We hire out power to small building sites and back up site offices during mains failures. We need an open-frame diesel generator set that one person can move and start.

1. Output: 230 V, 50 Hz, single phase, 4 kW continuous. Frequency must stay between 48 and 54 Hz from no load to full load.
2. Outlets: two 16 A sockets to CEE 7/3 with overload protection, and a 12 V outlet for at least 7 A.
3. Running time: at least 6 hours at 4 kW on one filling.
4. Space: it stands in a bay 850 mm long, 600 mm wide and 750 mm high, with whatever it rolls on turned any way.
5. Mass: no more than 125 kg with battery, without fuel and oil.
6. Handling: one person rolls it over flat concrete without lifting, and it stays put while running. The filled set can be lifted by the top of its frame.
7. Starting: by key, and by hand when the battery is flat. It must also start and stop on a 12 V contact from our transfer switch, through a four-pole panel connector of 16 mm.
8. Protection: it stops by itself when oil pressure is lost. No opening over turning parts may admit the 12 mm standard test finger.
9. Surroundings: outdoors under a canopy, 0 to 40 °C, with building dust. The air filter must be changeable without tools.
10. Battery: it takes the 12 V, 30 Ah starter battery that our workshops stock, 186 x 128 x 178 mm, with two posts on top, tapped M6.
11. Quantity and price: 3,000 a year. This is a middle-priced product: cost matters, but so do repairs in the field.
12. Maker: a builder of small engines and alternators with its own machine shop. Large tools must pay for themselves at this volume, and assembly is by hand.

---

**What the brief asks of the machine**

- The set is designed for 4.6 kW continuous and 5 kW for short peaks. With about 0.9 kW lost in the alternator, the crank must give 5.5 kW.
- Filled, the set weighs about 112 kg (100 kg dry, 10.5 kg of fuel, 1.5 kg of oil), or 1.1 kN. Two lifting points take 600 N each.
- Peak gas pressure is taken as 70 bar.

**Decisions**

1. **Run at 3,000 rpm.** Two poles then give 50 Hz. A four-pole set at 1,500 rpm would be quieter, but needs twice the swept volume, about 840 cc, which puts the 125 kg at risk. Bore 86 and stroke 72 give 418 cc. The torque needed is 18 N m (18 x 314 = 5.65 kW), a mean pressure of 5.4 bar.

2. **Hang the rotor on the crank.** The rotor shaft sits on a 1:5 taper, held by one M10 x 250 bolt, with a single 6204 bearing at its far end. A separate alternator with a coupling would still fit an 850 mm bay, but adds a bearing, a coupling and an alignment job. From recoil starter to end cover the unit is 650 long, inside a 700 frame.

3. **Balance the single cylinder.** Piston and small end amount to 33 kg mm. Counterweights alone could cancel half, leaving 0.0165 x 314² = 1.6 kN, more than the set weighs, so it could walk. A geared shaft turning against the crank carries 14.5 kg mm, and the crank and flywheel carry 17.5. About 0.3 kN remains crosswise and 0.1 kN in line. Second-order force, about 1 kN, stays. Four rubber mounts at 45 degrees carry the cradle.

4. **Put the fuel over the alternator.** The rocker cover reaches 609 above the floor. At the 750 limit a tank could sit on top of it, but over the hottest part. The alternator's top is only at about 410. The tank there holds 0.30 x 0.39 m x 120 mm = 14 L, of which 12.5 L are filled, and its floor falls 7 degrees toward the outlet's side. The cock's spout is about 60 mm above the injection pump's inlet, so fuel runs down by itself. A sheet shield stands between exhaust pipe and tank.

5. **Use four castors.** With an axle at one end and handles 850 away, the user would carry 1,100 x 350 / 850 = 450 N. Two fixed and two braked swivel castors, rated 70 kg each, need no lifting.

6. **Make the frame from two bent hoops.** They are 25 x 25 x 1.5 tube, joined in the sills and tied by two floor channels and two 20 x 20 x 1.5 top tubes. Lifted at mid-span, a top tube sees 600 x 650 / 4 = 97.5 N m. On 583 mm³ that is 167 MPa, even with free ends; S235 yields at 235. A lift asks for twice the load without yielding, so the top tubes must be 2 thick and of S355: 97.5 N m / 692 mm³ = 141 MPa, and twice that, 282, stays below 355. They stay 20 high, because the tank's neck slides out just under them.

7. **Clamp the head on a narrow copper ring.** The ring, 92.5 to 101.5 across, rests on the iron liner's lip. Four M10 studs at 34 kN press 136 kN / 1,371 mm² = 99 MPa. Gas lifts 7 MPa x 6,720 mm² = 47 kN, which leaves 65 MPa. The stud stress is 34 kN / 58 mm² = 590 MPa, within class 10.9.

8. **Size the alternator for the voltage.** The main winding has 140 turns in 20 of the 30 slots: 4.44 x 50 x 140 x 0.009 Wb x 0.83 = 232 V. The other slots supply field, sensing and the 12 V outlet. The air gap is 0.5.

9. **Work with a flat battery.** A decompression lever holds the exhaust valve off its seat for the rope start. Magnets in the rotor's poles start the voltage. The stop solenoid is energised to stop, not to run, so a dead battery can't block the fuel.

**How 3,000 a year sets the processes**

- Crankcase, side cover, head and piston are A356 gravity die castings, with draft on the cast walls and stock on machined faces. The piston must change to AlSi12CuNiMg, as A356 weakens at a diesel crown's heat. Pressure dies are kept for A380 parts such as adapter and rear bracket.
- Tank, shroud, top cover and muffler shells are drawn from 1 mm DC01. Their walls lean and their edges are rounded.
- Mount brackets, rails and panel are laser-cut and folded, which needs no dies of their own.
- Crankshaft, rod, camshaft and balance shaft are forged, then machined where they run. Gears are hobbed.
- Fans, recoil reel and coil formers are moulded in glass-filled PA6.
- Bought: castors, mounts, battery, bearings, seals, starter motor, injection pump, injector, filter element, switchgear and fasteners.

**Order of assembly**

1. Weld and coat frame, cradle, tank and muffler.
2. Shrink in the liner and hone it. With the case at 120 °C, fit tappets, crank and balance shaft in mesh, piston and camshaft, then the side cover.
3. Fit head, valve gear, injection pump and injector.
4. Fit charging coil, flywheel, fan, starter motor and shroud.
5. Bolt on adapter, rotor, stator and rear bracket.
6. Bolt the engine to the cradle, shim the alternator's feet, and lower the unit onto its mount brackets.
7. Add injection pipe, recoil starter, muffler, air cleaner, rails, top cover, tank, panel and battery. Connect the remaining wires, fill and test.

**Check against the brief**

| Need | Verdict |
|---|---|
| 1. 4 kW, 230 V | Sized for 4.6 kW; to be tested |
| 1. 48 to 54 Hz | Estimated 50 to 52.3 Hz; to be tested |
| 2. Outlets | Overload protection missed for a single socket: both 16 A sockets share one 20 A breaker. 12 V at 8.3 A provided; to be tested |
| 3. 6 hours | About 7.8 h from 12.5 L at an assumed 1.6 L/h; to be tested |
| 4. Bay | Met: 741 x 528 with castors and pedals swung outward, 660 high, against 850 x 600 x 750 |
| 5. 125 kg | Estimated 100 kg; to be weighed |
| 6. Rolling and staying put | Two braked castors; walking at full load to be tested |
| 6. Lifting | Top tubes hold at 167 MPa in a steady lift, but with too little margin; welds, floor channels and jolts to be tested |
| 7. Key, hand and remote start | All provided; hand effort to be tested |
| 8. Oil stop | Missed with a flat battery: it needs 12 V to act and is too weak at 10.5 V; to be tested, also with a flat battery |
| 8. Test finger | Recoil and end cover slots are 6 wide, adapter vents about 9 at the outside. Missed at the 112 x 46 air window behind the cylinder: 18 is open below the fins, so it needs a grille; the whole set to be probed |
| 9. 0 to 40 °C, dust | Paper element behind two hooded inlets; cooling at 40 °C and starting at 0 °C to be tested |
| 9. Filter without tools | Met: one wing nut |
| 10. Battery | Met: 186 x 128 stands in a tray 216 x 132 inside, under a clamp bar; the lugs are M6 |
| 11. Price | Not costed; piece cost and tool payback to be worked out before release |

**Trade-offs, and what must change**

- The sockets have no breakers of their own, so one 16 A socket could carry 20 A. Each needs its own two-pole B16 behind the C20, and the panel room for it. Building sites also need 30 mA residual-current protection on each, with the neutral bonded to the frame.
- The alternator gives only about 100 A into a short circuit. That is the bottom of a C20 breaker's fast trip range, so it may trip slowly. A B16 trips fast from 5 x 16 = 80 A; whether the alternator holds that much into a short is to be tested.
- The stop solenoid pulls 30 N against about 25 N from the governor spring, a thin margin. At a flat battery's 10.5 V it pulls only 30 x (10.5 / 12)² = 23 N. It must pull 45 N at 12 V with its coil as hot as the crankcase makes it, which leaves 34 N but draws more current. Below 9 V even that fails, so a stop that oil pressure itself holds off must be added.
- Valves and injector can be reached only with the tank off, because the top cover slides out through its place. The buyer has yet to be asked whether that suits field repairs.
- The frame is open: the muffler's skin reaches about 250 °C, and nothing encloses the noise. Muffler and exhaust pipe need a perforated guard, its own heat to be tested. Sound power must be measured against the EU limit, 96 + lg 4.6 = 96.7, rounded to 97 dB, and may call for a hood.

**Hot sockets, shock, burns, cut fingers, a failed piston, a dropped set and a missed oil stop**

The model below still has the single breaker, bare muffler, thin top tubes, weak solenoid, open air window and A356 piston, and lacks the residual-current protection and the oil-held stop. All eight hold up its release.

design.py (build123d, millimetres) builds the pieces and their assembly, and ends with product, the parts list, where each made piece names the folder of its shop programs. Its other words: bodies: what moves as one, the first standing still; joins: how the copies of a body hold; joints: a tree, each at 0 in the pose drawn; after: joints that move first; stops: copies that meet at the end of a range; loops: pins that close a linkage; couples: gears, screws, belts and cables; followers: pushed along until they touch; springs: their two ends; cables: drawn only; order: each copy with the way it comes from, and how far; show: about six seconds of the product at work; along: threaded on before the wire is fixed; yearly: how many are made in a year; spec: the ratings, loads, sizes and flows of such a product; drives: what moves each axis; harnesses: wires and cables with their ends, holds and runs, cut to length; fills: oil, gas, sand, potting or vacuum in a vessel, not drawn. Part 1 of 7:

FILE: design.py
"""Open-frame diesel generator set: 418 cc air-cooled engine, two-pole alternator, 230 V, 4.6 kW at 3000 rpm."""

from collections import namedtuple
from functools import cache
from math import acos, atan2, cos, degrees, dist, radians, sin, sqrt, tan

from build123d import *


# ---------------------------------------------------------------- sizes: frame, in the product's coordinates
LENGTH, WIDTH = 700, 470
FRAME_BOTTOM, FRAME_TOP = 120, 660
TUBE, TUBE_WALL, TUBE_CORNER, TUBE_BEND = 25, 1.5, 3, 62
INNER_X, INNER_Y = LENGTH / 2 - TUBE, WIDTH / 2 - TUBE
TOP_TUBE, TOP_TUBE_Y = 20, 135
CHANNEL_X, CHANNEL_W, CHANNEL_T, CHANNEL_TOP = (-227, 259), (122, 156), 3, 136
CASTOR_X, CASTOR_Y, CASTOR_HOLES, CASTOR_PLATE = (-205, 297), 170, (44, 60), (58, 74, 3)
CASTOR_H, CASTOR_STUD = CHANNEL_TOP - CHANNEL_T, 15
WHEEL_D, WHEEL_W, TRAIL, SWIVEL_POSE = 100, 34, 38, (10, -30)
RAIL_TOP, RAIL_H, PANEL_RAIL_H, RAIL_T = 575, 35, 72, 2
RAIL_BOLT_X, RAIL_BOLT_Z, TAB_T = 314, 559, 6
DECK_BOLT_Y, DECK_HOLE, CLINCH_HOLE = 222, 7, 8.7  # holes in sheet for M6 bolts and clinch nuts
COVER_X, COVER_BOLT_X, COVER_H, COVER_PLUG = -163, 135, 48, (-92, 138)
TANK_X, TANK_BOLT_X, TANK_PAD, TANK_SIZE = 154, 130, 3, (312, 404, 40)
TANK_Z = RAIL_TOP + TANK_PAD + 1
TANK_UP, TANK_DOWN, NECK_H, GAUGE_Y = 42, 55, 16, 105
TANK_FALL, COCK_AT = 7, (-115, 114)  # the floor falls by this angle to the outlet
SKIN, TIGHT_DIE = 1, 2  # drawn sheet; radius at a restruck flange
BATTERY, BATTERY_AT, POST_AT = (186, 128, 178), (193, -161, 225), (73, 43)
TRAY_L, TRAY_T, LEG_Y, LEG_W, LEG_T, LEG_BOLT_X = 220, 2, -175, 34, 3, (196, 240)
ROD_X, ROD_LEAN, ROD_HOOK, ROD_L, ROD_D, ROD_BEND, BAR_T = 102, 19, (20, 12), 202, 6, 6, 2
EARTH_STUD_X = -217

# ---------------------------------------------------------------- sizes: power unit; x as above, y and z from the crank axis
CRANK_Y, CRANK_Z = 25, 288
FOOT_Z, FOOT_X, FOOT_Y = -140, (-158, -92), 85
CRADLE_T, SADDLE_X, SADDLE_W, SADDLE_FLAT, GUSSET_T = 4, (-261, 213), 50, 124, 3
BEAM_Y, BEAM_Z, BEAM_WALL = 162.5, -99.5, 2
JIG_HOLE = (18, 102)  # in the front saddle: across, and from its middle
MOUNT_AT, MOUNT_H, BRACKET_T = (150, -114), 22, 3

BORE, STROKE, ROD_CENTRES, CROWN = 86, 72, 118, 43
THROW = STROKE / 2
CYL_X, DECK, LINER_D, LINER_FOOT = -122, THROW + ROD_CENTRES + CROWN, 93, 72
PLATE_X, CASE_X, JOINT_X, PTO_X = -190, -185, -55, -12  # back plate, inside of its wall, cover joint, alternator face
WALL, GASKET_T = 4, 0.5
LID_X = JOINT_X + GASKET_T
MAIN_D, CRANKPIN_D, PIN_D, GEAR_SEAT_D = 40, 40, 23, 42
MAIN_BEARING_X, FRONT_SEAL_X, REAR_SEAL_X = -182, -194, -17
GEAR_M, SHAFT_CENTRES, CAM_ANGLE, BALANCE_ANGLE = 2, 90, 30, 200
ROOT_FILLET = 0.3  # of the module
TIMING_TEETH, BALANCE_TEETH, TIMING_X, BALANCE_X, GEAR_W = 30, 45, -70, -85, 13
CAM_BASE, CAM_NOSE, LIFT, FUEL_BASE = 14, 5, 7, 12
LOBE_ANGLES = (325, 215)  # inlet, exhaust, at firing top dead centre
PUMP_X, PUMP_ANGLE, PUMP_SEAT, PUMP_BOLTS, FUEL_LEAD = -164, 40, 76, 27, 25
HEAD_Z, HEAD_TOP, HEAD_HALF, STUD_PITCH = DECK + 1, 272, 60, 82
VALVE_DX, VALVE_Y, VALVE_D, STEM_D, VALVE_TIP = 21, 10, (35, 31), 7, 292
SPRING_SEAT, SPRING_TOP, TAPPET_TOP = 257, 285, 116
ROCKER_Y, ROCKER_Z, ROCKER_TOP, ROCKER_BOX_Y = 44, 298, 321, 43
PORT_Z, PORT_BOLTS = 236, 25
INJECTOR_Y, INJECTOR_LEAN, INJECTOR_SEAT, NOZZLE_L = -8, 20, 88, 30
COVER_BOLTS = [(28, 125.5), (98, 121.5), (157, 45), (124, -92), (76, -113), (-76, -113), (-125, -93), (-133, 11), (-68, 102)]
COVER_DOWELS = [(136, -20), (-80, 66)]
RING_M, RING_TEETH, PINION_TEETH, RING_X, STARTER_ANGLE, PINION_THROW = 2.5, 100, 10, -211, 155, 12
FLYWHEEL_X, FLYWHEEL_R, FLYWHEEL_NUT_X, NUT_WELL, FAN_T, CUP_PCD, CUP_ANGLE = -250, 118, -238, 42, 3, 58, 24
SHROUD_X, SHROUD_FACE = -196, -289
SHROUD_BOLTS = [(-120, 118), (-110, -97), (110, -97), (112, 135)]
RECOIL_FACE, RECOIL_R, RECOIL_FLANGE_R, RECOIL_PCD = -346, 91, 110, 204
ROPE_X, ROPE_EYE, ROPE_ANGLE, HANDLE_TWIST = -321, (121, 19), 58, 22
SOLENOID = (-146, 110)
REGULATOR_AT, REGULATOR_BOLTS = (-100, -147, -27), 36
FILLER_AT, FILLER_ANGLE = (-32, -142, -51), 155
CLEANER_Y, CLEANER_BACK, CLEANER_JOINT, CLEANER_FACE, CLEANER_DISH = -30, -246, -296, -338, 9
MUFFLER_AT, MUFFLER_SIZE, OUTLET_AT, OUTLET_D = (-156, -178, 226), (252, 90, 104), (-232, 197), 34
EXHAUST_D, ELBOW_X, ELBOW_TURN, STUB_L, EXHAUST_L = 28, -38, 97, 22, 180
STAY_Y, STAY_Z, STAY_DX, STAY_T, BAFFLE_BOLT = -80, 136, 13, 3, (-81, 163)
COWL_Y, COWL_BOLTS = 102, [(CYL_X + dx, 176) for dx in (-15, 15)]
DUCT_Y, DUCT_ROOF, DUCT_BOLTS, HEAD_CLIP_AT = 70, (277, 272.5), [(CYL_X + dx, 263) for dx in (-28, 28)], (CYL_X - 35, 263)

STATOR_X, STACK, STATOR_D, STATOR_BORE, AIR_GAP, SLOTS = 70, 115, 200, 112, 0.5, 30
STATOR_END = STATOR_X + STACK
SHELL_R, TIE_R, TIE_ANGLES = 104, 113, (25, 90, 205, 270)
SPIGOT_D, ADAPTER_PCD, ADAPTER_T = 110, 146, 6
WEB_X, BRACKET_END, END_COVER_H, ALT_FOOT_Y, ALT_FOOT_Z = 257, 262, 42, 72, FOOT_Z + 1.5
TAPER_X, SHAFT_END, SLIP_X, REAR_BEARING_X = -4, 264, (223, 235), 250
AVR_Z, TERMINAL_Y, END_POSTS, CONDUIT_X = -58, 66, [(-64, 50), (64, 50)], 283

# ---------------------------------------------------------------- sizes: control panel, on the far side, seen from there
PANEL_AT, PANEL_SIZE, PANEL_T = (162, 212, 408), (322, 190), 1.5
BOX_SIZE, BOX_AT, BOX_T = (270, 152, 66), (6, -12), 1
SOCKETS, METER_AT, BREAKER_AT = [(-96, -40), (-38, -40)], (68, 30), (20, -12)
KEY_AT, LAMP_AT, ATS_AT, DC_AT, TRIP_AT = (116, 30), (116, -44), (68, -44), [(-78, 20), (-54, 20)], (-106, 20)
EARTH_AT, BOND_AT, RECTIFIER_AT = (-26, 48), (-24, 8), (-72, 44)
BOARD_AT, BOARD_SIZE, BOARD_T, BOARD_CORNER = (94, -50), (80, 64), 1.6, 2

X, Y, Z = Vector(1, 0, 0), Vector(0, 1, 0), Vector(0, 0, 1)
ADD, CUT, KEEP = Mode.ADD, Mode.SUBTRACT, Mode.INTERSECT


# ---------------------------------------------------------------- sketch helpers: each gives a face in XY
def polar(r, angle, about=(0, 0)):
    return about[0] + r * cos(radians(angle)), about[1] + r * sin(radians(angle))


def ring_of(r, count, first=0):
    return [polar(r, first + 360 * k / count) for k in range(count)]


def corners(w, h, about=(0, 0)):
    return [(about[0] + i * w / 2, about[1] + j * h / 2) for i, j in ((1, -1), (1, 1), (-1, 1), (-1, -1))]


def disc(d, about=(0, 0), bore=0):
    circle = lambda size: Wire.make_circle(size / 2, Plane(origin=about))
    return Face(circle(d), [circle(bore)] if bore else [])


def discs(d, centres, bore=0):
    return [disc(d, centre, bore) for centre in centres]


def joined(arcs):
    """The face inside a chain of arcs (start, middle, end) and points, with straight lines between them."""
    edges = []
    for arc, following in zip(arcs, arcs[1:] + arcs[:1]):
        if len(arc) > 1:
            edges.append(Edge.make_three_point_arc(*arc) if len(arc) == 3 else Edge.make_line(*arc))
        if (Vector(arc[-1]) - Vector(following[0])).length > 1e-6:
            edges.append(Edge.make_line(arc[-1], following[0]))
    face = Face(Wire(edges))
    return face if face.normal_at().Z > 0 else -face


def corner_arc(before, corner, after, r):
    a, b = (before - corner).normalized(), (after - corner).normalized()
    half = acos(a.dot(b)) / 2
    return corner + a * (r / tan(half)), corner + (a + b).normalized() * (r / sin(half) - r), corner + b * (r / tan(half))


def corner_cut(before, corner, after, size):
    if size > 0:
        return corner_arc(before, corner, after, size)
    return [corner - (p - corner).normalized() * size for p in (before, after)] if size else [corner]


def corner_cuts(points):
    p = [Vector(q[0], q[1]) for q in points]
    return [corner_cut(p[k - 1], p[k], p[(k + 1) % len(p)], sum(q[2:])) for k, q in enumerate(points)]


def outline(*points):
    """A polygon; a third number rounds that corner, or chamfers it if negative."""
    return joined(corner_cuts(points))


def oblong(w, h, r=0, about=(0, 0)):
    return outline(*[(*p, r) for p in corners(w, h, about)])


def span(u0, u1, v0, v1, r=0):
    return oblong(abs(u1 - u0), abs(v1 - v0), r, ((u0 + u1) / 2, (v0 + v1) / 2))


def hexagon(flats, about=(0, 0)):
    return outline(*[polar(flats / sqrt(3), 60 * k, about) for k in range(6)])


def belt(circles, inset=0):
    """The outline that runs anticlockwise round circles (u, v, r); a negative r is a hollow corner."""
    cs = [((u, v), r - inset) for u, v, r in circles]
    normals = [degrees(atan2(b[1] - a[1], b[0] - a[0]) - acos((ra - rb) / dist(a, b))) for (a, ra), (b, rb) in zip(cs, cs[1:] + cs[:1])]
    arcs = []
    for k, (centre, r) in enumerate(cs):
        turn = (normals[k] - normals[k - 1]) % 360 - (360 if r < 0 else 0)
        arcs.append([polar(r, normals[k - 1] + turn * f, centre) for f in (0, 0.5, 1)])
    return joined(arcs)


def box_circles(w, h, r, about=(0, 0)):
    return [(*p, r) for p in corners(w - 2 * r, h - 2 * r, about)]


def slot(a, b, w):
    return belt([(*a, w / 2), (*b, w / 2)])


def folded(points, t, r=None):
    """The section of a bent sheet: points run along one face, and the metal lies to their left."""
    r, p = r or t, [Vector(q) for q in points]
    ways = [(b - a).normalized() for a, b in zip(p, p[1:])]
    near, far = [], []
    for k, q in enumerate(p):
        a, b = ways[max(k - 1, 0)], ways[min(k, len(ways) - 1)]
        shifted = q + Z.cross(a + b) * (t / (1 + a.dot(b)))
        radii = (0, 0) if k in (0, len(p) - 1) else (r + t, r) if a.cross(b).Z > 0 else (r, r + t)
        near.append((q.X, q.Y, radii[0]))
        far.append((shifted.X, shifted.Y, radii[1]))
    return outline(*near, *far[::-1])


def strip(start, heading, moves, t):
    """The section of a strip whose middle runs through lengths and bends (angle, radius); a positive angle turns left."""
    stations = [[(start, heading)]]
    for move in moves:
        here, heading = stations[-1][-1]
        if isinstance(move, tuple):
            angle, r = move
            side = 90 if angle > 0 else -90
            stations.append([(polar(r, heading - side + angle * f, polar(r, heading + side, here)), heading + angle * f) for f in (0, 0.5, 1)])
        else:
            stations.append([(polar(move, heading, here), heading)])
    right, left = ([[polar(t / 2, heading + side, p) for p, heading in run] for run in stations] for side in (-90, 90))
    return joined(right + [run[::-1] for run in left[::-1]])


def gear(module, teeth, first=0, shift=0, backlash=0.12):
    """Involute teeth of 20 degrees with rounded roots, one of them centred on the angle first."""
    pitch = module * teeth / 2
    base, tip, root = pitch * cos(radians(20)), pitch + module * (1 + shift), pitch - module * (1.25 - shift)
    involute = lambda r: degrees(tan(acos(base / r)) - acos(base / r))
    half = lambda r: 90 / teeth + degrees((shift * module * tan(radians(20)) - backlash / 2) / pitch) + involute(pitch) - involute(r)
    low = max(base, root + ROOT_FILLET * module)
    flank, arcs = (low, low + 0.4 * (tip - low), tip), []
    for k in range(teeth):
        a = first + 360 * k / teeth
        for s in (-1, 1):
            side = [polar(r, a + s * half(r)) for r in flank]
            foot = corner_arc(Vector(polar(root, a + s * 180 / teeth)), Vector(polar(root, a + s * half(max(base, root)))), Vector(side[0]), ROOT_FILLET * module)
            arcs += [run[::-s] for run in [foot, side][::-s]]
    return joined(arcs)


# ---------------------------------------------------------------- feature helpers: each works on the part being built
def pad(plane, faces, start, end, mode=ADD):
    faces = faces if isinstance(faces, list) else [faces]
    add([Solid.extrude(plane.offset(start) * face, plane.z_dir * (end - start)) for face in faces], mode=mode)


def along_x(faces, start, end, mode=ADD):
    """Extrudes a sketch in (y, z)."""
    pad(Plane.YZ, faces, start, end, mode)


def along_y(faces, start, end, mode=ADD):
    """Extrudes a sketch in (x, z)."""
    pad(Plane.XZ, faces, -start, -end, mode)


def along_z(faces, start, end, mode=ADD):
    """Extrudes a sketch in (x, y)."""
    pad(Plane.XY, faces, start, end, mode)


def facing(origin, normal, x_dir=None):
    normal = Vector(normal)
    return Plane(origin=origin, z_dir=normal, x_dir=x_dir or (Y if abs(normal.X) > 0.5 else X))


def turned(profile, plane=Plane.XY, mode=ADD):
    """Revolves a profile of (radius, height) about the plane's normal."""
    add(plane * Solid.revolve(Plane.XZ * outline(*profile), 360, Axis.Z), mode=mode)


def stepped(start, *steps, bore=0):
    """The profile of a shaft: each step is (diameter, where it ends)."""
    points = [(bore / 2, start)]
    for d, end in steps:
        points += [(d / 2, start), (d / 2, end)]
        start = end
    return points + [(bore / 2, start)]


def broken(profile, edge=0.5):
    """A profile, listed from its low end outward, with a chamfer on each square outside corner."""
    p, points = [Vector(q[0], q[1]) for q in profile], []
    for k, q in enumerate(profile):
        a, b = p[k] - p[k - 1], p[(k + 1) % len(p)] - p[k]
        square = len(q) == 2 and q[0] > 0 and min(a.length, b.length) > 1.5 * edge and a.normalized().cross(b.normalized()).Z > 0.99
        points.append((*q, -edge) if square else q)
    return points


def bent(section, points, r, x_dir=None, mode=ADD):
    """Sweeps a section along straight runs and bends of radius r."""
    p = [Vector(q) for q in points]
    arcs = [corner_arc(*p[k - 1:k + 2], r) for k in range(1, len(p) - 1)]
    edges, here = [], p[0]
    for arc in arcs:
        edges += [Edge.make_line(here, arc[0]), Edge.make_three_point_arc(*arc)]
        here = arc[2]
    path = Wire(edges + [Edge.make_line(here, p[-1])])
    add(Solid.sweep(Plane(origin=p[0], z_dir=p[1] - p[0], x_dir=x_dir) * section, path), mode=mode)


def level_edges(solid, z):
    return [e for e in solid.edges() if all(abs(e.position_at(f).Z - z) < 1e-4 for f in (0, 0.5, 1))]


def inside_corners(solid):
    """The sharp, hollow edges of a solid."""
    sides = {}
    for face in solid.faces():
        for edge in face.edges():
            sides.setdefault(edge, []).append(face)
    return [e for e, faces in sides.items() if faces[0].normal_at(e @ 0.5).cross(faces[-1].normal_at(e @ 0.5)).dot(e % 0.5) < -0.2]


def blend(builder, r, where=lambda p: True):
    """Fillets the inside corners of a casting, forging or moulding; where picks them by their middles."""
    fillet([e for e in inside_corners(builder.part) if where(e @ 0.5)], r)


def boss(circles, depth, draft, edge, inset=0, start=0):
    """A drafted block on XY with a rounded top edge; inset gives the same block that much smaller all round."""
    side = lambda z: inset / cos(radians(draft)) + z * tan(radians(draft))
    top = depth - inset
    block = Solid.make_loft([Pos(0, 0, z) * belt(circles, side(z)).outer_wire() for z in (start, top)], True)
    return block.fillet(edge - inset, level_edges(block, top)) if edge > inset else block


def drafted(plane, circles, root, tip, draft=1.5, edge=0):
    """A cast boss or core between two heights over a plane; it has its size at the tip and widens toward the root."""
    grow = abs(tip - root) * tan(radians(draft))
    if len(circles) == 1:
        u, v, r = circles[0]
        return plane * Pos(u, v) * Solid.revolve(Plane.XZ * outline((0, root), (r + grow, root), (r, tip, edge), (0, tip)), 360, Axis.Z)
    block = Solid.make_loft([Pos(0, 0, z) * belt(circles, inset).outer_wire() for z, inset in ((root, -grow), (tip, 0))], True)
    return plane * (block.fillet(edge, level_edges(block, tip)) if edge else block)


def draft_x(circles, root, tip, draft=1.5, edge=0):
    return drafted(Plane.YZ, circles, root, tip, draft, edge)


def draft_y(circles, root, tip, draft=1.5, edge=0):
    return drafted(Plane.XZ, circles, -root, -tip, draft, edge)


def draft_z(circles, root, tip, draft=1.5, edge=0):
    return drafted(Plane.XY, circles, root, tip, draft, edge)


def parted(plane, circles, half, draft=5, edge=1.5):
    """The two halves of a forged or cast body that has its size on the parting plane."""
    tips = [(u, v, r - half * tan(radians(draft))) for u, v, r in circles]
    return [drafted(plane, tips, 0, s * half, draft, edge) for s in (-1, 1)]


def fin(plan, low, high, parting=0, draft=0.7):
    """A level fin that is thickest where the dies part, at that y, and has its size at its far edges."""
    box = plan.bounding_box()
    reach = max(box.max.Y - parting, parting - box.min.Y) + 1
    grow = reach * tan(radians(draft))
    section = outline((parting - reach, low), (parting, low - grow), (parting + reach, low), (parting + reach, high), (parting, high + grow), (parting - reach, high))
    return Solid.extrude(Plane.YZ.offset(box.min.X - 1) * section, X * (box.size.X + 2)) & Solid.extrude(Pos(0, 0, low - 5) * plan, Z * (high - low + 10))


def cheek(section, start, end, draft=4):
    """A forged plate with a section in (y, z), between two x where the dies part and thinner toward its edges."""
    reach = section.bounding_box().max.X + 1
    fall = reach * tan(radians(draft))
    plan = outline((start, 0, 6), (start + fall, -reach), (end - fall, -reach), (end, 0, 6), (end - fall, reach), (start + fall, reach))
    plate = Solid.extrude(Plane.YZ.offset(start - 1) * section, X * (end - start + 2)) & Solid.extrude(Pos(0, 0, -200) * plan, Z * 400)
    return plate.fillet(2.5, [e for e in plate.edges() if abs((e % 0.5).X) < 0.9 and e.bounding_box().size.Y > 0.01])


# kind: drill, ream, tap, bore (with a flat floor) or face (a spot face; depth is what it clears above its floor); way: into the work
Holes = namedtuple("Holes", "kind d depth mouths way pitch", defaults=[None])
PITCH = {4: 0.7, 5: 0.8, 6: 1, 8: 1.25, 10: 1.5, 12: 1.75, 20: 2.5}
DRILL_POINT, REAM_STOCK = 140, 0.2
CAST_BLEND, FORGE_BLEND, MOULD_BLEND = 1.6, 2, 0.8  # inside corners of gravity castings, forgings and mouldings
STOCK, DIE_STOCK = 1.2, 0.6  # on machined faces: of gravity castings and forgings, of pressure die castings


def on_x(x, points):
    return [Vector(x, y, z) for y, z in points]


def on_y(y, points):
    return [Vector(x, y, z) for x, z in points]


def on_z(z, points, plane=Plane.XY):
    return [plane.from_local_coords((x, y, z)) for x, y in points]


def drilled(holes):
    """Diameter and depth of the drill that makes a hole, or goes before its tap or reamer."""
    if holes.kind == "tap":
        pitch = holes.pitch or PITCH[holes.d]
        return round(holes.d - pitch + 0.01, 1), holes.depth + 2 * pitch
    return (round(holes.d - REAM_STOCK, 1) if holes.d < 13 else round(holes.d) - 0.5, holes.depth + 1) if holes.kind == "ream" else (holes.d, holes.depth)


def machine(*sets):
    """Cuts sets of holes."""
    cutters = []
    for holes in sets:
        r, (core, depth) = holes.d / 2, drilled(holes)
        profile = stepped(0, (holes.d, -holes.depth if holes.kind == "face" else holes.depth))
        if holes.kind in ("drill", "ream", "tap"):
            profile[-1:] = [(core / 2, holes.depth), (core / 2, depth)] * (core < 2 * r) + [(0, depth + core / 2 / tan(radians(DRILL_POINT / 2)))]
        cutter = Solid.revolve(Plane.XZ * outline(*profile), 360, Axis.Z)
        cutters += [Plane(origin=mouth, z_dir=holes.way) * cutter for mouth in holes.mouths]
    add(cutters, clean=False, mode=CUT)


def on_flange(block, z, r):
    """The block standing on a wide slab whose top is at z, blended into it."""
    whole = block.fuse(Solid.make_box(1000, 1000, 10, Plane(origin=(-500, -500, z - 10)))).solid()
    return whole.fillet(r, [e for e in level_edges(whole, z) if e.length < 999])


def draw_faces(form, die=3):
    """The solids under the inner and the outer face of a deep-drawn shell; form(inset) gives the block that it covers."""
    return on_flange(form(SKIN), 0, die + SKIN), on_flange(form(0), SKIN, die)


def drawn(form, flange, die=3):
    """A deep-drawn shell with its flange on XY."""
    inside, outside = draw_faces(form, die)
    return outside.cut(inside) & Solid.extrude(Pos(0, 0, -1) * flange, Z * 300)


# ---------------------------------------------------------------- places that follow from the sizes
ENGINE = Pos(0, CRANK_Y, CRANK_Z)
PANEL = facing(PANEL_AT, Y, -X).location
CAM, BALANCE = polar(SHAFT_CENTRES, CAM_ANGLE), polar(SHAFT_CENTRES, BALANCE_ANGLE)
OIL_PUMP = polar(SHAFT_CENTRES, -90, CAM)
STARTER = polar(RING_M * (RING_TEETH + PINION_TEETH) / 2, STARTER_ANGLE)
STARTER_BOLTS = [polar(45, STARTER_ANGLE + a, STARTER) for a in (-90, 90)]
VALVE_X = (CYL_X - VALVE_DX, CYL_X + VALVE_DX)
HEAD_STUDS = corners(STUD_PITCH, STUD_PITCH, (CYL_X, 0))
DECK_DOWELS = [(CYL_X + dx, 62) for dx in (-46, 46)]
ROCKER_BOLTS = [(CYL_X + s * 45, ROCKER_BOX_Y + s * 42) for s in (-1, 1)]
ADAPTER_BOLTS = ring_of(ADAPTER_PCD / 2, 4, 45)
TIES = [polar(TIE_R, a) for a in TIE_ANGLES]
PUMP_PLANE = facing((PUMP_X, *CAM), (0, *polar(1, PUMP_ANGLE)))
INJECTOR_PLANE = facing((CYL_X, INJECTOR_Y, HEAD_Z), (0, *polar(1, 90 + INJECTOR_LEAN)))
FILLER_PLANE = facing(FILLER_AT, (0, *polar(1, FILLER_ANGLE)))
ROPE_PLANE = facing((ROPE_X, *ROPE_EYE), (0, *polar(1, ROPE_ANGLE)))
MOUNT_PLANE = facing((0, *MOUNT_AT), (0, 1, -1))
MOUNT_SIDES = [Pos(x, 0, 0) * Rot(0, 0, a) for x in SADDLE_X for a in (0, 180)]
ROD_PLANE = facing((0, *ROD_HOOK), (0, *polar(1, 90 + ROD_LEAN)))
CASTOR_BOLTS = [[p for y in (-CASTOR_Y, CASTOR_Y) for p in corners(*CASTOR_HOLES, (x, y))] for x in CASTOR_X]
LEG_BOLTS = [(x, LEG_Y) for x in LEG_BOLT_X]
COVER_HOLES, TANK_HOLES = corners(2 * COVER_BOLT_X, 2 * DECK_BOLT_Y), corners(2 * TANK_BOLT_X, 2 * DECK_BOLT_Y)
DECK_BOLT_X = [COVER_X - COVER_BOLT_X, COVER_X + COVER_BOLT_X, TANK_X - TANK_BOLT_X, TANK_X + TANK_BOLT_X]
PANEL_BOLTS = [(PANEL_AT[0] + dx, DECK_BOLT_Y) for dx in (-110, 0, 100)]

# outlines in (y, z), as circles that a line runs round
CASE = [(56, -121, 10), (74, -109.5, -8), (100, -85, 15), (*CAM, 69), (0, 56, 60), (-50, 72, 25), (-97, 45, -20), (*BALANCE, 54), (-103, -88, 12), (-74, -109.5, -8), (-56, -121, 10), (0, -122, 10)]
SHROUD = [(0, 0, 134), (20, 15, 125), (134, 150, -50), (42, 134, 38), (-42, 134, 38), (-116, 135, -30), (*STARTER, 44), (-165, -8, -30)]
BACK_PLATE = [(0, 0, 140), (110, -97, 18), (20, 15, 133), (112, 135, 18), (42, 134, 44), (-46, 134, 44), (-110, 98, 50), (-135, 58, 54), (-110, -97, 18)]


# ================================================================ frame and cradle
def square_tube(size, wall=TUBE_WALL):
    return Face(oblong(size, size, TUBE_CORNER).outer_wire(), [oblong(size - 2 * wall, size - 2 * wall, TUBE_CORNER - wall).outer_wire()])


HOOP_SIDE = [(0, TUBE / 2), (INNER_X + TUBE / 2, TUBE / 2), (INNER_X + TUBE / 2, FRAME_TOP - FRAME_BOTTOM - TUBE / 2)]
HOOP_LINE = [(x, s * (INNER_Y + TUBE / 2), z) for s in (-1, 1) for x, z in HOOP_SIDE[::-s]]


def make_frame_hoop():
    """One end of the frame: half a sill, a post, the top bar, a post, half a sill."""
    with BuildPart() as hoop:
        bent(square_tube(TUBE), HOOP_LINE, TUBE_BEND, Y)
    return hoop.part


def make_top_tube():
    with BuildPart() as tube:
        along_x(square_tube(TOP_TUBE), -INNER_X, INNER_X)
    return tube.part


def floor_channel(middle, width, holes=(), openings=()):
    half, lip = width / 2, FRAME_BOTTOM - CHANNEL_TOP
    with BuildPart() as channel:
        along_y(folded([(half, lip), (half, 0), (-half, 0), (-half, lip)], CHANNEL_T), -INNER_Y, INNER_Y)
        if holes:
            along_z([disc(d, (x - middle, y)) for d, points in ((9, holes), (32, openings)) for x, y in points], 0, -CHANNEL_T, CUT)
    return channel.part


def make_front_channel():
    """The fixed castors' studs are welded under it."""
    return floor_channel(CHANNEL_X[0], CHANNEL_W[0])


def make_rear_channel():
    return floor_channel(CHANNEL_X[1], CHANNEL_W[1], CASTOR_BOLTS[1], [(SADDLE_X[1], CRANK_Y + s * ALT_FOOT_Y) for s in (-1, 1)])


def make_rail_tab():
    with BuildPart() as tab:
        along_z(span(-7, INNER_X - RAIL_BOLT_X, -9, 9), 0, TAB_T)
        along_z(disc(6), 0, TAB_T, CUT)
    return tab.part


def make_mount_bracket():
    """A foot on the channel and a face at 45 degrees, slotted so that the mount's stud drops in."""
    seat = MOUNT_PLANE.offset(CRADLE_T + MOUNT_H)
    y, z, foot = seat.origin.Y, seat.origin.Z, CHANNEL_TOP - CRANK_Z + BRACKET_T
    knee = y - (z - foot)
    with BuildPart() as bracket:
        along_x(folded([polar(28, 45, (y, z)), (knee, foot), (knee - 22, foot)], BRACKET_T), -SADDLE_W / 2, SADDLE_W / 2)
        pad(seat, slot((0, 0), (0, -16), 9), -1, BRACKET_T + 1, CUT)
    return bracket.part


def make_rubber_mount():
    with BuildPart() as mount:
        along_z(oblong(44, 32, 4), 0, MOUNT_H)
        along_z(disc(8), -14, MOUNT_H + 11)
    return mount.part


def saddle(hole, y):
    tip = polar(64, 45, (SADDLE_FLAT, FOOT_Z))
    with BuildPart() as strap:
        along_x(folded([tip, (SADDLE_FLAT, FOOT_Z), (-SADDLE_FLAT, FOOT_Z), (-tip[0], tip[1])], CRADLE_T), -SADDLE_W / 2, SADDLE_W / 2)
        for turn in (0, 180):
            pad(Plane(Rot(0, 0, turn) * MOUNT_PLANE.location), disc(9), -1, CRADLE_T + 1, CUT)
        along_z([Pos(0, s * y) * hole for s in (-1, 1)], FOOT_Z, FOOT_Z - CRADLE_T, CUT)
    return strap.part


def make_front_saddle():
    return saddle(disc(JIG_HOLE[0]), JIG_HOLE[1])


def make_rear_saddle():
    return saddle(slot((-2.5, 0), (2.5, 0), 12), ALT_FOOT_Y)  # the slots take up the length of engine and stator


def make_foot_shim():  # picked from 0.5 to 2.5 to fill the gap under each foot once the engine is bolted down
    with BuildPart() as shim:
        along_z(oblong(36, 28, 3), FOOT_Z, ALT_FOOT_Z)
        along_z(slot((0, 0), (-20, 0), 11), FOOT_Z, ALT_FOOT_Z, CUT)
    return shim.part


def make_cradle_gusset():
    """Caps a beam's end and stands against the saddle's edge."""
    low, high, inner, outer = BEAM_Z - TUBE / 2, BEAM_Z + TUBE / 2, BEAM_Y - TUBE / 2, BEAM_Y + TUBE / 2
    with BuildPart() as gusset:
        along_x(outline((104, FOOT_Z - CRADLE_T), (SADDLE_FLAT + 6, FOOT_Z - CRADLE_T), (outer, low - 3, 3), (outer, high, 3), (inner, high, 3)), -GUSSET_T / 2, GUSSET_T / 2)
    return gusset.part


def make_cradle_beam():
    end = SADDLE_W / 2 + GUSSET_T
    with BuildPart() as beam:
        along_x(square_tube(TUBE, BEAM_WALL), SADDLE_X[0] + end, SADDLE_X[1] - end)
    return beam.part


def make_engine_bed():  # hangs between the beams
    y = BEAM_Y - TUBE / 2 - CRADLE_T
    side = [(y, BEAM_Z + 6), (y, -117), (102, FOOT_Z)]
    with BuildPart() as bed:
        along_x(folded(side + [(-u, v) for u, v in side[::-1]], CRADLE_T), FOOT_X[0] - 18, FOOT_X[1] + 18)
        along_z(discs(11, [(x, s * FOOT_Y) for x in FOOT_X for s in (-1, 1)]) + [oblong(56, 110, 12, (sum(FOOT_X) / 2, 0))], FOOT_Z, FOOT_Z - CRADLE_T, CUT)
    return bed.part


# ================================================================ castors; the origin is the middle of the plate's top
AXLE_Z, FORK_Y, FORK_T = WHEEL_D / 2 - CASTOR_H, WHEEL_W / 2 + 1.5, 2.5
PEDAL_AT, PEDAL_SHOE, PEDAL_SWING = (-61, -32), (-14, -8), 13


def castor_plate():
    along_z(oblong(*CASTOR_PLATE[:2], 6), 0, -CASTOR_PLATE[2])
    along_z(discs(9, corners(*CASTOR_HOLES)), 0, -CASTOR_PLATE[2], CUT)


def fork_legs(leg, axle):
    for s in (-1, 1):
        along_y(leg, s * FORK_Y, s * (FORK_Y + FORK_T))
        along_y(hexagon(14, axle), s * (FORK_Y + FORK_T), s * (FORK_Y + FORK_T + 6))
    along_y(disc(12, axle), -FORK_Y, FORK_Y)


def make_fixed_fork():
    with BuildPart() as fork:
        castor_plate()
        fork_legs(outline((-27, -3), (-26, -55, 80), (-14, AXLE_Z - 14, 12), (14, AXLE_Z - 14, 12), (26, -55, 80), (27, -3)), (0, AXLE_Z))
        for s in (-1, 1):  # pressed rib
            along_y(outline((-13, -12, 3), (-10, AXLE_Z + 12, 6), (10, AXLE_Z + 12, 6), (13, -12, 3)), s * FORK_Y, s * (FORK_Y + FORK_T + 1))
    return fork.part


def make_swivel_plate():
    with BuildPart() as plate:
        castor_plate()
        turned(stepped(-3, (44, -11), (12, -17), (20, -20)))  # ball race and king pin
    return plate.part


def make_swivel_fork():
    leg = outline((25, -14), (-20, -14), (-52, -22, 10), (-68, -28, 4), (-68, -39, 4), (-TRAIL - 11, -42, 6), (-TRAIL - 11, AXLE_Z - 14, 2), (-TRAIL + 18, AXLE_Z - 14, 8), (25, -58, 45))
    with BuildPart() as fork:
        turned([(6.1, -11.05), (25, -11.05, 3), (25, -16.95), (6.1, -16.95)])
        fork_legs(leg, (-TRAIL, AXLE_Z))
        along_y(disc(4, PEDAL_AT), -FORK_Y, FORK_Y)
        for s in (-1, 1):  # rivet heads
            along_y(discs(6, [PEDAL_AT, (-42, -30)]), s * FORK_Y, s * (FORK_Y + FORK_T + 1.5))
    return fork.part


def make_brake_pedal():
    """Drawn released; trodden down, its shoe bears on the tyre. The origin is on its rivet."""
    half = FORK_Y - 0.2
    with BuildPart() as pedal:
        along_y(folded([(8, 8), (-6, 5), (-15, -3), (-23, -3), (-30, 2)], 2), -half, half)
        along_y([disc(8), disc(6, PEDAL_SHOE), span(PEDAL_SHOE[0] - 3, PEDAL_SHOE[0] - 1, PEDAL_SHOE[1], -4), span(-1, 1, 0, 5)], -half, half)
        along_y(disc(4.1), -half, half, CUT)
    return pedal.part


def make_wheel(shoulder):
    r, w, hub = WHEEL_D / 2, WHEEL_W / 2, FORK_Y - 0.5
    side = [(6.1, hub), (13, hub), (14, 7, 2), (28, 7, 2), (30, w - 1), (34, w - 1), (35, w), (r, w, shoulder)]
    with BuildPart() as wheel:
        turned(side + [(p[0], -p[1], *p[2:]) for p in side[::-1]], Plane.XZ)
    return wheel.part


# ================================================================ rails, top cover and tank
def rail(section, side, lower_holes=()):
    """The origin is on the rail's top, in the middle of the frame."""
    with BuildPart() as bar:
        along_x(folded([(side * y, z) for y, z in section][::side], RAIL_T), 0.5 - INNER_X, INNER_X - 0.5)
        along_y(discs(6.6, [(x, RAIL_BOLT_Z - RAIL_TOP) for x in (-RAIL_BOLT_X, RAIL_BOLT_X)]), 0, side * WIDTH, CUT)
        along_z(discs(CLINCH_HOLE, [(x, side * DECK_BOLT_Y) for x in DECK_BOLT_X]), 0, -RAIL_T, CUT)  # clinch nuts M6
        if lower_holes:
            along_z(discs(CLINCH_HOLE, lower_holes), -PANEL_RAIL_H, RAIL_T - PANEL_RAIL_H, CUT)
    return bar.part


def make_side_rail():
    return rail([(WIDTH / 2, -RAIL_H), (WIDTH / 2, 0), (INNER_Y, 0)], -1)


def make_panel_rail():
    return rail([(INNER_Y, -PANEL_RAIL_H), (WIDTH / 2, -PANEL_RAIL_H), (WIDTH / 2, 0), (INNER_Y, 0)], 1, PANEL_BOLTS)


COVER_FLANGE, PLUG_D = (304, 462, 10), 36
HOSE_NOTCH = (133, 160, 90, 168, 2)  # widens the rear arch for the return hose


def top_cover_form(inset):
    return boss(box_circles(298, 412, 32), COVER_H, 19, 14, inset, -2)


def make_top_cover():
    with BuildPart() as cover:
        add(drawn(top_cover_form, oblong(*COVER_FLANGE)))
        along_x(outline((-124, -2), (128, -2), (116, 37, 20), (-118, 37, 20)), -160, 160, CUT)  # arch over the air cleaner
        along_z(span(*HOSE_NOTCH), -1, COVER_H, CUT)
        along_z(discs(DECK_HOLE, COVER_HOLES) + [disc(PLUG_D, COVER_PLUG)], -1, COVER_H, CUT)
    return cover.part


def make_cover_plug():
    with BuildPart() as plug:
        turned([(0, 7), (23, 7, 1.5), (23, 0), (18, 0), (18, -SKIN), (19, -SKIN), (17, -5), (14.5, -5), (14.5, 4), (0, 4)])
    return plug.part


TANK_FLANGE, NECK_HOLE, GAUGE_D, OUTLET_HOLE = (TANK_SIZE[0] + 16, 2 * DECK_BOLT_Y + 18, 12), 56, 34, 18
TANK_DRAFT, RETURN_TUBE, RETURN_AT = 12, 5, (150, 16)  # the injector's leak-off comes back here, away from the exhaust
RETURN_PLANE = facing((RETURN_AT[1] * tan(radians(TANK_DRAFT)) - TANK_SIZE[0] / 2, *RETURN_AT), Z.rotate(Axis.Y, TANK_DRAFT - 90))


def tank_top_form(inset):
    return boss(box_circles(*TANK_SIZE), TANK_UP, TANK_DRAFT, 14, inset, -2)


def make_tank_top():
    with BuildPart() as shell:
        add(drawn(tank_top_form, oblong(*TANK_FLANGE)))
        along_z(discs(DECK_HOLE, TANK_HOLES) + [disc(NECK_HOLE), disc(GAUGE_D, (0, GAUGE_Y))], -1, TANK_UP, CUT)
        pad(RETURN_PLANE, disc(RETURN_TUBE), -2, 1, CUT)
    return shell.part


TANK_FLOOR = facing((0, -TANK_SIZE[1] / 2, -TANK_DOWN), (0, *polar(1, -90 - TANK_FALL)))
COCK_PLANE = Plane(TANK_FLOOR.location * Pos(COCK_AT[0], -(COCK_AT[1] + TANK_SIZE[1] / 2), 0))


def tank_bottom_form(inset):
    """Upside down, as it is drawn."""
    floor = Plane(Rot(0, 180, 0) * TANK_FLOOR.location).offset(-inset)
    block = boss(box_circles(*TANK_SIZE), 130, 5, 0, inset, -2).split(floor, Keep.BOTTOM)
    return block.fillet(18 - inset, block.faces().sort_by(Axis.Z)[-1].edges())


def make_tank_bottom():
    with BuildPart() as shell:
        add(Rot(0, 180, 0) * drawn(tank_bottom_form, oblong(*TANK_FLANGE)))
        along_z(discs(DECK_HOLE, TANK_HOLES), 1, -2, CUT)
        pad(COCK_PLANE, disc(OUTLET_HOLE), -2, 1, CUT)
    return shell.part


COCK_THREAD, COCK_WASHER_T = (-2, 12), 1.5
TANK_OUTLET = stepped(COCK_THREAD[0], (OUTLET_HOLE - 0.1, 0), (24, COCK_THREAD[1] - COCK_WASHER_T), bore=12)  # thread M12
FILLER_NECK = [(25, 0), (30, 0), (30, NECK_H), (27, NECK_H), (27, NECK_H - 1.2), (25, NECK_H - 1.2)]  # thread M60 x 2
RETURN_NIPPLE, RETURN_BEND = [(0, 0, 14), (0, 0, -16), (0, -25, -16)], 12
CAP_GASKET = (59.6, 44, 2)


def make_tank_outlet():
    return round_piece(TANK_OUTLET)


def make_filler_neck():
    return round_piece(FILLER_NECK)


def make_return_nipple():  # it rises to the roof inside, so that the tank can't drain through the hose
    with BuildPart() as nipple:
        bent(disc(RETURN_TUBE, bore=RETURN_TUBE - 2 * SKIN), RETURN_NIPPLE, RETURN_BEND)
    return nipple.part


def make_cap_gasket():
    return sleeve(*CAP_GASKET)


def make_fuel_strainer():
    with BuildPart() as basket:
        turned([(0, -60), (21, -60), (24.7, 0), (26.8, 0), (26.8, 1.2), (23.7, 1.2), (20, -59), (0, -59)])
    return basket.part


def make_fuel_cap():
    with BuildPart() as cap:
        turned([(0, NECK_H + 1.6), (30, NECK_H + 1.6), (30, 6), (37, 6), (37, 2), (39, 2), (39, 23, 4), (0, 24)])
        along_z(disc(1.5), NECK_H, 25, CUT)  # vent
    return cap.part


def make_gauge_seal():
    return round_piece([(GAUGE_D / 2 - 2, -7), (GAUGE_D / 2 - 0.5, -7), (GAUGE_D / 2 + 1, -SKIN), (GAUGE_D / 2, -SKIN), (GAUGE_D / 2, 0), (GAUGE_D / 2 + 4, 0), (GAUGE_D / 2 + 4, 1), (GAUGE_D / 2 - 2, 1)])


def make_fuel_gauge():
    with BuildPart() as gauge:
        add(boss(box_circles(46, 62, 16), 6, 15, 2))
        along_z(oblong(14, 38, 5), 5, 6, CUT)  # window
        turned(stepped(0, (GAUGE_D - 3.2, -8), (4, -70), (28, -100)))  # plug, stem and float
    return gauge.part


PAD_SIZE = (2 * TANK_BOLT_X + 40, 18)


def make_tank_pad():
    with BuildPart() as strip:
        along_z(oblong(*PAD_SIZE), 0, TANK_PAD)
        along_z(discs(DECK_HOLE, [(-TANK_BOLT_X, 0), (TANK_BOLT_X, 0)]), 0, TANK_PAD, CUT)
    return strip.part


COCK_Z, COCK_BORE, COCK_PLUG, COCK_SPOUT, HOSE_NIPPLE = 28, 5, 12, 26, 7


def make_fuel_cock():  # with its filter bowl
    with BuildPart() as cock:
        turned(stepped(COCK_THREAD[0], (12, COCK_THREAD[1]), (22, 38), (30, 66)))
        along_z(hexagon(22), COCK_THREAD[1], 18)
        along_x(disc(HOSE_NIPPLE, (0, COCK_Z)), 0, -COCK_SPOUT)
        along_y(disc(18, (0, COCK_Z)), 0, 16)
        along_y(disc(COCK_PLUG, (0, COCK_Z)), -7, 16, CUT)
        along_z(disc(COCK_BORE), COCK_THREAD[0], COCK_Z, CUT)
        along_x(disc(COCK_BORE, (0, COCK_Z)), 0, -COCK_SPOUT, CUT)
    return cock.part


def make_cock_lever():
    with BuildPart() as lever:
        along_y(disc(COCK_PLUG - 0.06), -7, 17)
        along_y(belt([(0, 0, 7), (0, 26, 4)]), 16.2, 20)
        along_z(disc(COCK_BORE), -COCK_PLUG, COCK_BORE / 2, CUT)
        along_x(disc(COCK_BORE - 0.2), 0, -COCK_PLUG, CUT)
    return lever.part


# ================================================================ battery; the origin is the middle of its underside
LID_EDGE, POST_D, POST_H, CAP_GRIP = 2, (17.9, 19.5), 17, 0.5
POSTS, POST_TOP = [(s * POST_AT[0], POST_AT[1]) for s in (-1, 1)], BATTERY[2] + POST_H
POST_THREAD, POST_BOLT_H = 11, 4  # a brass insert M6 and a bolt in each post take the leads' lugs


def make_battery():
    l, w, h = BATTERY
    lid = h - 21
    with BuildPart() as battery:
        along_z(oblong(l - 4, w - 4, 4), 0, lid)
        along_z(oblong(l, w, 4), lid, h)
        fillet(level_edges(battery.part, h), LID_EDGE)
        along_z((oblong(l + 2, w + 2) - oblong(l - 3, w - 3, 3)).face(), lid + 2, lid + 5, CUT)  # seam of case and lid
        along_y([span(x - 2, x + 2, h - 14, h - 10) for x in range(-18, 19, 6)], -w / 2, 1 - w / 2, CUT)  # vent
        along_z([span(x - 0.5, x + 0.5, s * (w / 2 - 2.5), s * w) for x in range(-60, 61, 30) for s in (-1, 1)], 4, lid - 4, CUT)  # cell walls
        for s in (-1, 1):  # ribs on the ends
            along_x([span(y - 1, y + 1, 22, lid) for y in (-40, 0, 40)] + [span(-56, 56, z, z + 2) for z in (55, 90, 125)], s * (l / 2 - 2), s * (l / 2 - 0.5))
        along_z(discs(18, [(x, 2) for x in range(-75, 76, 30)]), h, h + 1)  # cell plugs
        for post, d in zip(POSTS, POST_D):  # battery post - and +, taper 1 in 9
            turned([(0, 0), (d / 2, 0), ((d - POST_H / 9) / 2, POST_H), (0, POST_H)], Plane(origin=(*post, h)))
        along_z(discs(6, POSTS), POST_TOP, POST_TOP - POST_THREAD, CUT)
    return battery.part


def post_cap(d):
    bore, roof = d - CAP_GRIP, POST_H + POST_BOLT_H + 0.5
    with BuildPart() as cap:
        turned([(bore / 2, 0), (14, 0), (14, 3), (11, 4), (10, 23, 1.5), (0, 23), (0, roof), ((bore - roof / 9) / 2, roof)])
        add([draft_z([(*p, 1)], 3, 21) for p in ring_of(10.2, 8)])  # grip ribs
    return cap.part


def make_battery_tray():
    l, w = TRAY_L / 2, BATTERY[1] / 2 + 4
    with BuildPart() as tray:
        along_y(folded([(-l, 20), (-l, -TRAY_T), (l, -TRAY_T), (l, 20)], TRAY_T), 5 - w, w - 5)
        along_x(folded([(-w, 8), (-w, -TRAY_T), (w, -TRAY_T), (w, 20)], TRAY_T), 5 - l, l - 5)
        along_x(disc(7, polar(0.5, ROD_LEAN - 90, ROD_HOOK)), -l, l, CUT)
    return tray.part


def make_battery_leg():
    """A splayed U, welded under the tray; the origin is on the channel's top, x as in the product."""
    h = BATTERY_AT[2] - TRAY_T - CHANNEL_TOP - LEG_T
    with BuildPart() as leg:
        along_y(folded([(110, h), (143, h), (163, 0), (280, 0), (295, h + LEG_T), (273, h + LEG_T)], LEG_T), -LEG_W / 2, LEG_W / 2)
        along_z(discs(9, [(x, y - LEG_Y) for x, y in LEG_BOLTS]), 0, LEG_T, CUT)
    return leg.part


BAR_SEAT = ROD_PLANE.to_local_coords(Vector(0, LID_EDGE - BATTERY[1] / 2, BATTERY[2] - LID_EDGE)).Z + LID_EDGE + BAR_T  # of the nuts, along the rods


def make_battery_bar():
    """A channel whose web stands square to the rods: one flange hooks over the battery's edge, the other stands on its lid."""
    front, top = -BATTERY[1] / 2 - BAR_T, BATTERY[2]
    seat = polar(BAR_SEAT, 90 + ROD_LEAN, ROD_HOOK)
    knee, ridge = (front, seat[1] - (seat[0] - front) * tan(radians(ROD_LEAN))), polar(12, ROD_LEAN, seat)
    foot = polar((ridge[1] - top) / cos(radians(ROD_LEAN)) - BAR_T * tan(radians(ROD_LEAN)), ROD_LEAN - 90, ridge)
    with BuildPart() as bar:
        along_x(folded([foot, ridge, knee, (front, top - 8)], BAR_T), -ROD_X - 11, ROD_X + 11)
        pad(ROD_PLANE, discs(6.6, [(-ROD_X, 0), (ROD_X, 0)]), BAR_SEAT - BAR_T, BAR_SEAT, CUT)
    return bar.part


ROD_LINE = [(0, 0, ROD_L), (0, 0, 0), (16, 0, 0)]


def make_battery_rod():
    with BuildPart() as rod:
        bent(disc(ROD_D), ROD_LINE, ROD_BEND)
    return rod.part


# ================================================================ shroud and recoil starter, about the crank axis
def toward_recoil(x, y=0, z=0):
    """A sketch plane that looks at the recoil end; its u is -y."""
    return facing((x, y, z), -X, -Y)


def flipped(circles):
    return [(-u, v, r) for u, v, r in circles[::-1]]


FAN_EYE, RECOIL_BOLTS = 168, ring_of(RECOIL_PCD / 2, 4, 45)
HEAD_BLAST, BLAST_REACH = [[(*p, 6) for p in corners(34, 51, (SHROUD_X - 28, y))] for y in (-28.5, 28.5)], (155, 180)  # two windows in its top, under the head's duct


def shroud_form(inset):
    depth = SHROUD_X - SHROUD_FACE
    field = Pos(0, 0, depth) * Rot(0, 180, 0) * boss(box_circles(98, 30, 7, (0, 128)), 2.5, 40, 0, -inset, -1)
    return boss(flipped(SHROUD), depth, 3, 20, inset, -2).cut(field)


def make_fan_shroud():
    with BuildPart() as shroud:
        add(toward_recoil(SHROUD_X) * drawn(shroud_form, belt(flipped(BACK_PLATE), 1.5), TIGHT_DIE))
        along_x(discs(DECK_HOLE, SHROUD_BOLTS), SHROUD_X, SHROUD_X - 2, CUT)
        along_x([disc(FAN_EYE)] + discs(CLINCH_HOLE, RECOIL_BOLTS), SHROUD_FACE, SHROUD_FACE + 2, CUT)
        along_z([outline(*window) for window in HEAD_BLAST], *BLAST_REACH, CUT)
    return shroud.part

def make_shroud_seal():
    """A rubber channel round the shroud's rim."""
    with BuildPart() as seal:
        along_x(belt(BACK_PLATE), PLATE_X + 0.8, SHROUD_X - 8)  # squeezed on the back plate
        along_x(belt(BACK_PLATE, 2.8), PLATE_X + 0.8, SHROUD_X, CUT)
        along_x(belt(BACK_PLATE, 1.5), SHROUD_X, SHROUD_X - SKIN, CUT)
        along_x(belt(BACK_PLATE, 4), SHROUD_X - SKIN, SHROUD_X - 8, CUT)
    return seal.part


ROPE_BLISTER, RECOIL_DISH, ROPE_HOLE, SLOT_W, SLOT_REACH = (98, -11), 1, 10, 6, (RECOIL_R - 12, RECOIL_R + 2)
RECOIL_HOLES = ring_of(RECOIL_PCD / 2, 12, 15)[1:-1]


def air_slots():
    """Two staggered rows, pierced by side slides at every 45 degrees: the slide's angle, the slot's place across it and its ends in x."""
    for first, a, b in ((37.5, 12, 27), (41.25, 34, 49)):
        for angle in [first + 7.5 * k for k in range(37)]:
            slide = 45 * round(angle / 45)
            yield slide, RECOIL_R * sin(radians(slide - angle)), (RECOIL_FACE + a, RECOIL_FACE + b)


def recoil_form(inset):
    depth = SHROUD_FACE - RECOIL_FACE
    drum = boss(flipped([(0, 0, RECOIL_R), (104, -64, -30), (*ROPE_BLISTER, 16), (98, 31, -10)]), depth, 0, 8, inset, -2)
    return drum.cut(Solid.make_cone(45 + inset / 4, 51 + inset / 4, 3, Plane.XY.offset(depth - inset - RECOIL_DISH)))


def make_recoil_housing():
    with BuildPart() as housing:
        add(toward_recoil(SHROUD_FACE) * drawn(recoil_form, belt(flipped([(0, 0, RECOIL_FLANGE_R), (*ROPE_BLISTER, 23)]))))
        add([Rot(slide - 90, 0, 0) * Solid.extrude(Pos(0, across, SLOT_REACH[0]) * slot((a, 0), (b, 0), SLOT_W), Z * (SLOT_REACH[1] - SLOT_REACH[0])) for slide, across, (a, b) in air_slots()], mode=CUT)
        along_x(discs(DECK_HOLE, RECOIL_HOLES), SHROUD_FACE, SHROUD_FACE - 2, CUT)
        pad(ROPE_PLANE, disc(ROPE_HOLE), -36, 0, CUT)
    return housing.part


def make_rope_guide():
    with BuildPart() as guide:
        turned([(3, -30), (5, -30), (5, -11), (11, -3), (11, 0), (3, 0)])
    return guide.part


def mirrored(half):
    """The other half of an outline that is symmetric about v."""
    return [(-u, *rest) for u, *rest in half[::-1]]


def handle_core():  # the trough for the knot, and the rope's hole
    half = [(3.6, 3), (6.2, 30.3, 8), (27, 28.4, 20), (40.5, 22.8, 1.5), (44, 56)]
    with BuildPart() as core:
        along_x(outline(*half, *mirrored(half)), -6, 6)
        along_y(outline((-4.5, 3), (4.5, 3), (5.2, 56), (-5.2, 56)), -60, 60, KEEP)
        fillet([e for e in core.edges() if 4 < (e @ 0.5).Z < 55 and abs((e % 0.5).X) < 0.5], 1)
        add(draft_z([(0, 0, 2.5)], 3, 0, 3))
    return core.part


def make_recoil_handle():
    half = [(4, 3, 3), (15, 20.5, -6), (22, 5.5, -20), (41, 23, 3), (41, 34.5, 5)]
    with BuildPart() as handle:
        add(parted(Plane.YZ, half + [(0, -105, 150)] + mirrored(half), 8, 1, 2.5))
        add(handle_core(), mode=CUT)
        grip = [Pos(8.8, side * y, z - y * y / 300) * Solid.make_sphere(1.4) for side in (-1, 1) for y in range(6, 39, 4) for z in range(31, 41, 3)]
        add([Rot(0, 0, a) * dimple for a in (0, 180) for dimple in grip + [Pos(9.2, 0, 24) * Solid.make_sphere(2.2)]], mode=CUT)
    return handle.part


# the friction plate lags behind the reel, and its slots swing the pawls out by their pegs
REEL_X, PAWL_X, PAWL_R, PAWL_T, FRICTION_T = RECOIL_FACE + 3, RECOIL_FACE + 30, 22, 8, 1.5
REEL_WEB, REEL_WALL, DRUM_R, REEL_RIM, FRICTION_X = REEL_X + 10, 3, 55, 82, PAWL_X + PAWL_T + 0.3
PAWL_PEG, PAWL_SWING, PLATE_LAG, SLOT_ANGLE = (-4.8, 15), 64, 36, 76
BUTTRESS = [(34.8, 5.3, 1.4), (36.4, 3, -1.2), (40.2, -8, 1.4), (38.8, 9.7, 1.4)]  # an angled rib that backs an open pawl
POST_PLATE_X, POST_PLATE = RECOIL_FACE + SKIN + RECOIL_DISH, (86, 2)  # spreads the rope's pull over the housing
PEG_AT, FRICTION_SPRING = (PAWL_R + PAWL_PEG[0], PAWL_PEG[1]), (14, 1.2, 10)  # outside, wire, fitted length
REEL_POST = broken(stepped(POST_PLATE_X + POST_PLATE[1], (26, REEL_WEB - 0.3), (16, FRICTION_X - FRICTION_SPRING[2]), (10, FRICTION_X + FRICTION_T)))
REEL_POST[1] = REEL_POST[1][:2]  # square where it is welded
POST_SCREW, POST_SLOT = Holes("tap", 6, 14, on_x(FRICTION_X + FRICTION_T, [(0, 0)]), -X), (8.2, -3.1)  # floor and middle of a slot 5 wide
# eight turns from the post's slot to the reel's pin, fitted two turns tighter than free
SPIRAL_START, SPIRAL_STRIP, HOOK_R, HOOK_AT = (8.2, -3.2), (0.7, 8), 3.2, (47.8, 0)
SPIRAL = [2, (90, HOOK_R), *[(180, 14.4 + 1.95 * k) for k in range(16)], (-180, HOOK_R), 4]


def make_post_plate():
    with BuildPart() as plate:
        along_x(disc(POST_PLATE[0]), 0, POST_PLATE[1])
    return plate.part
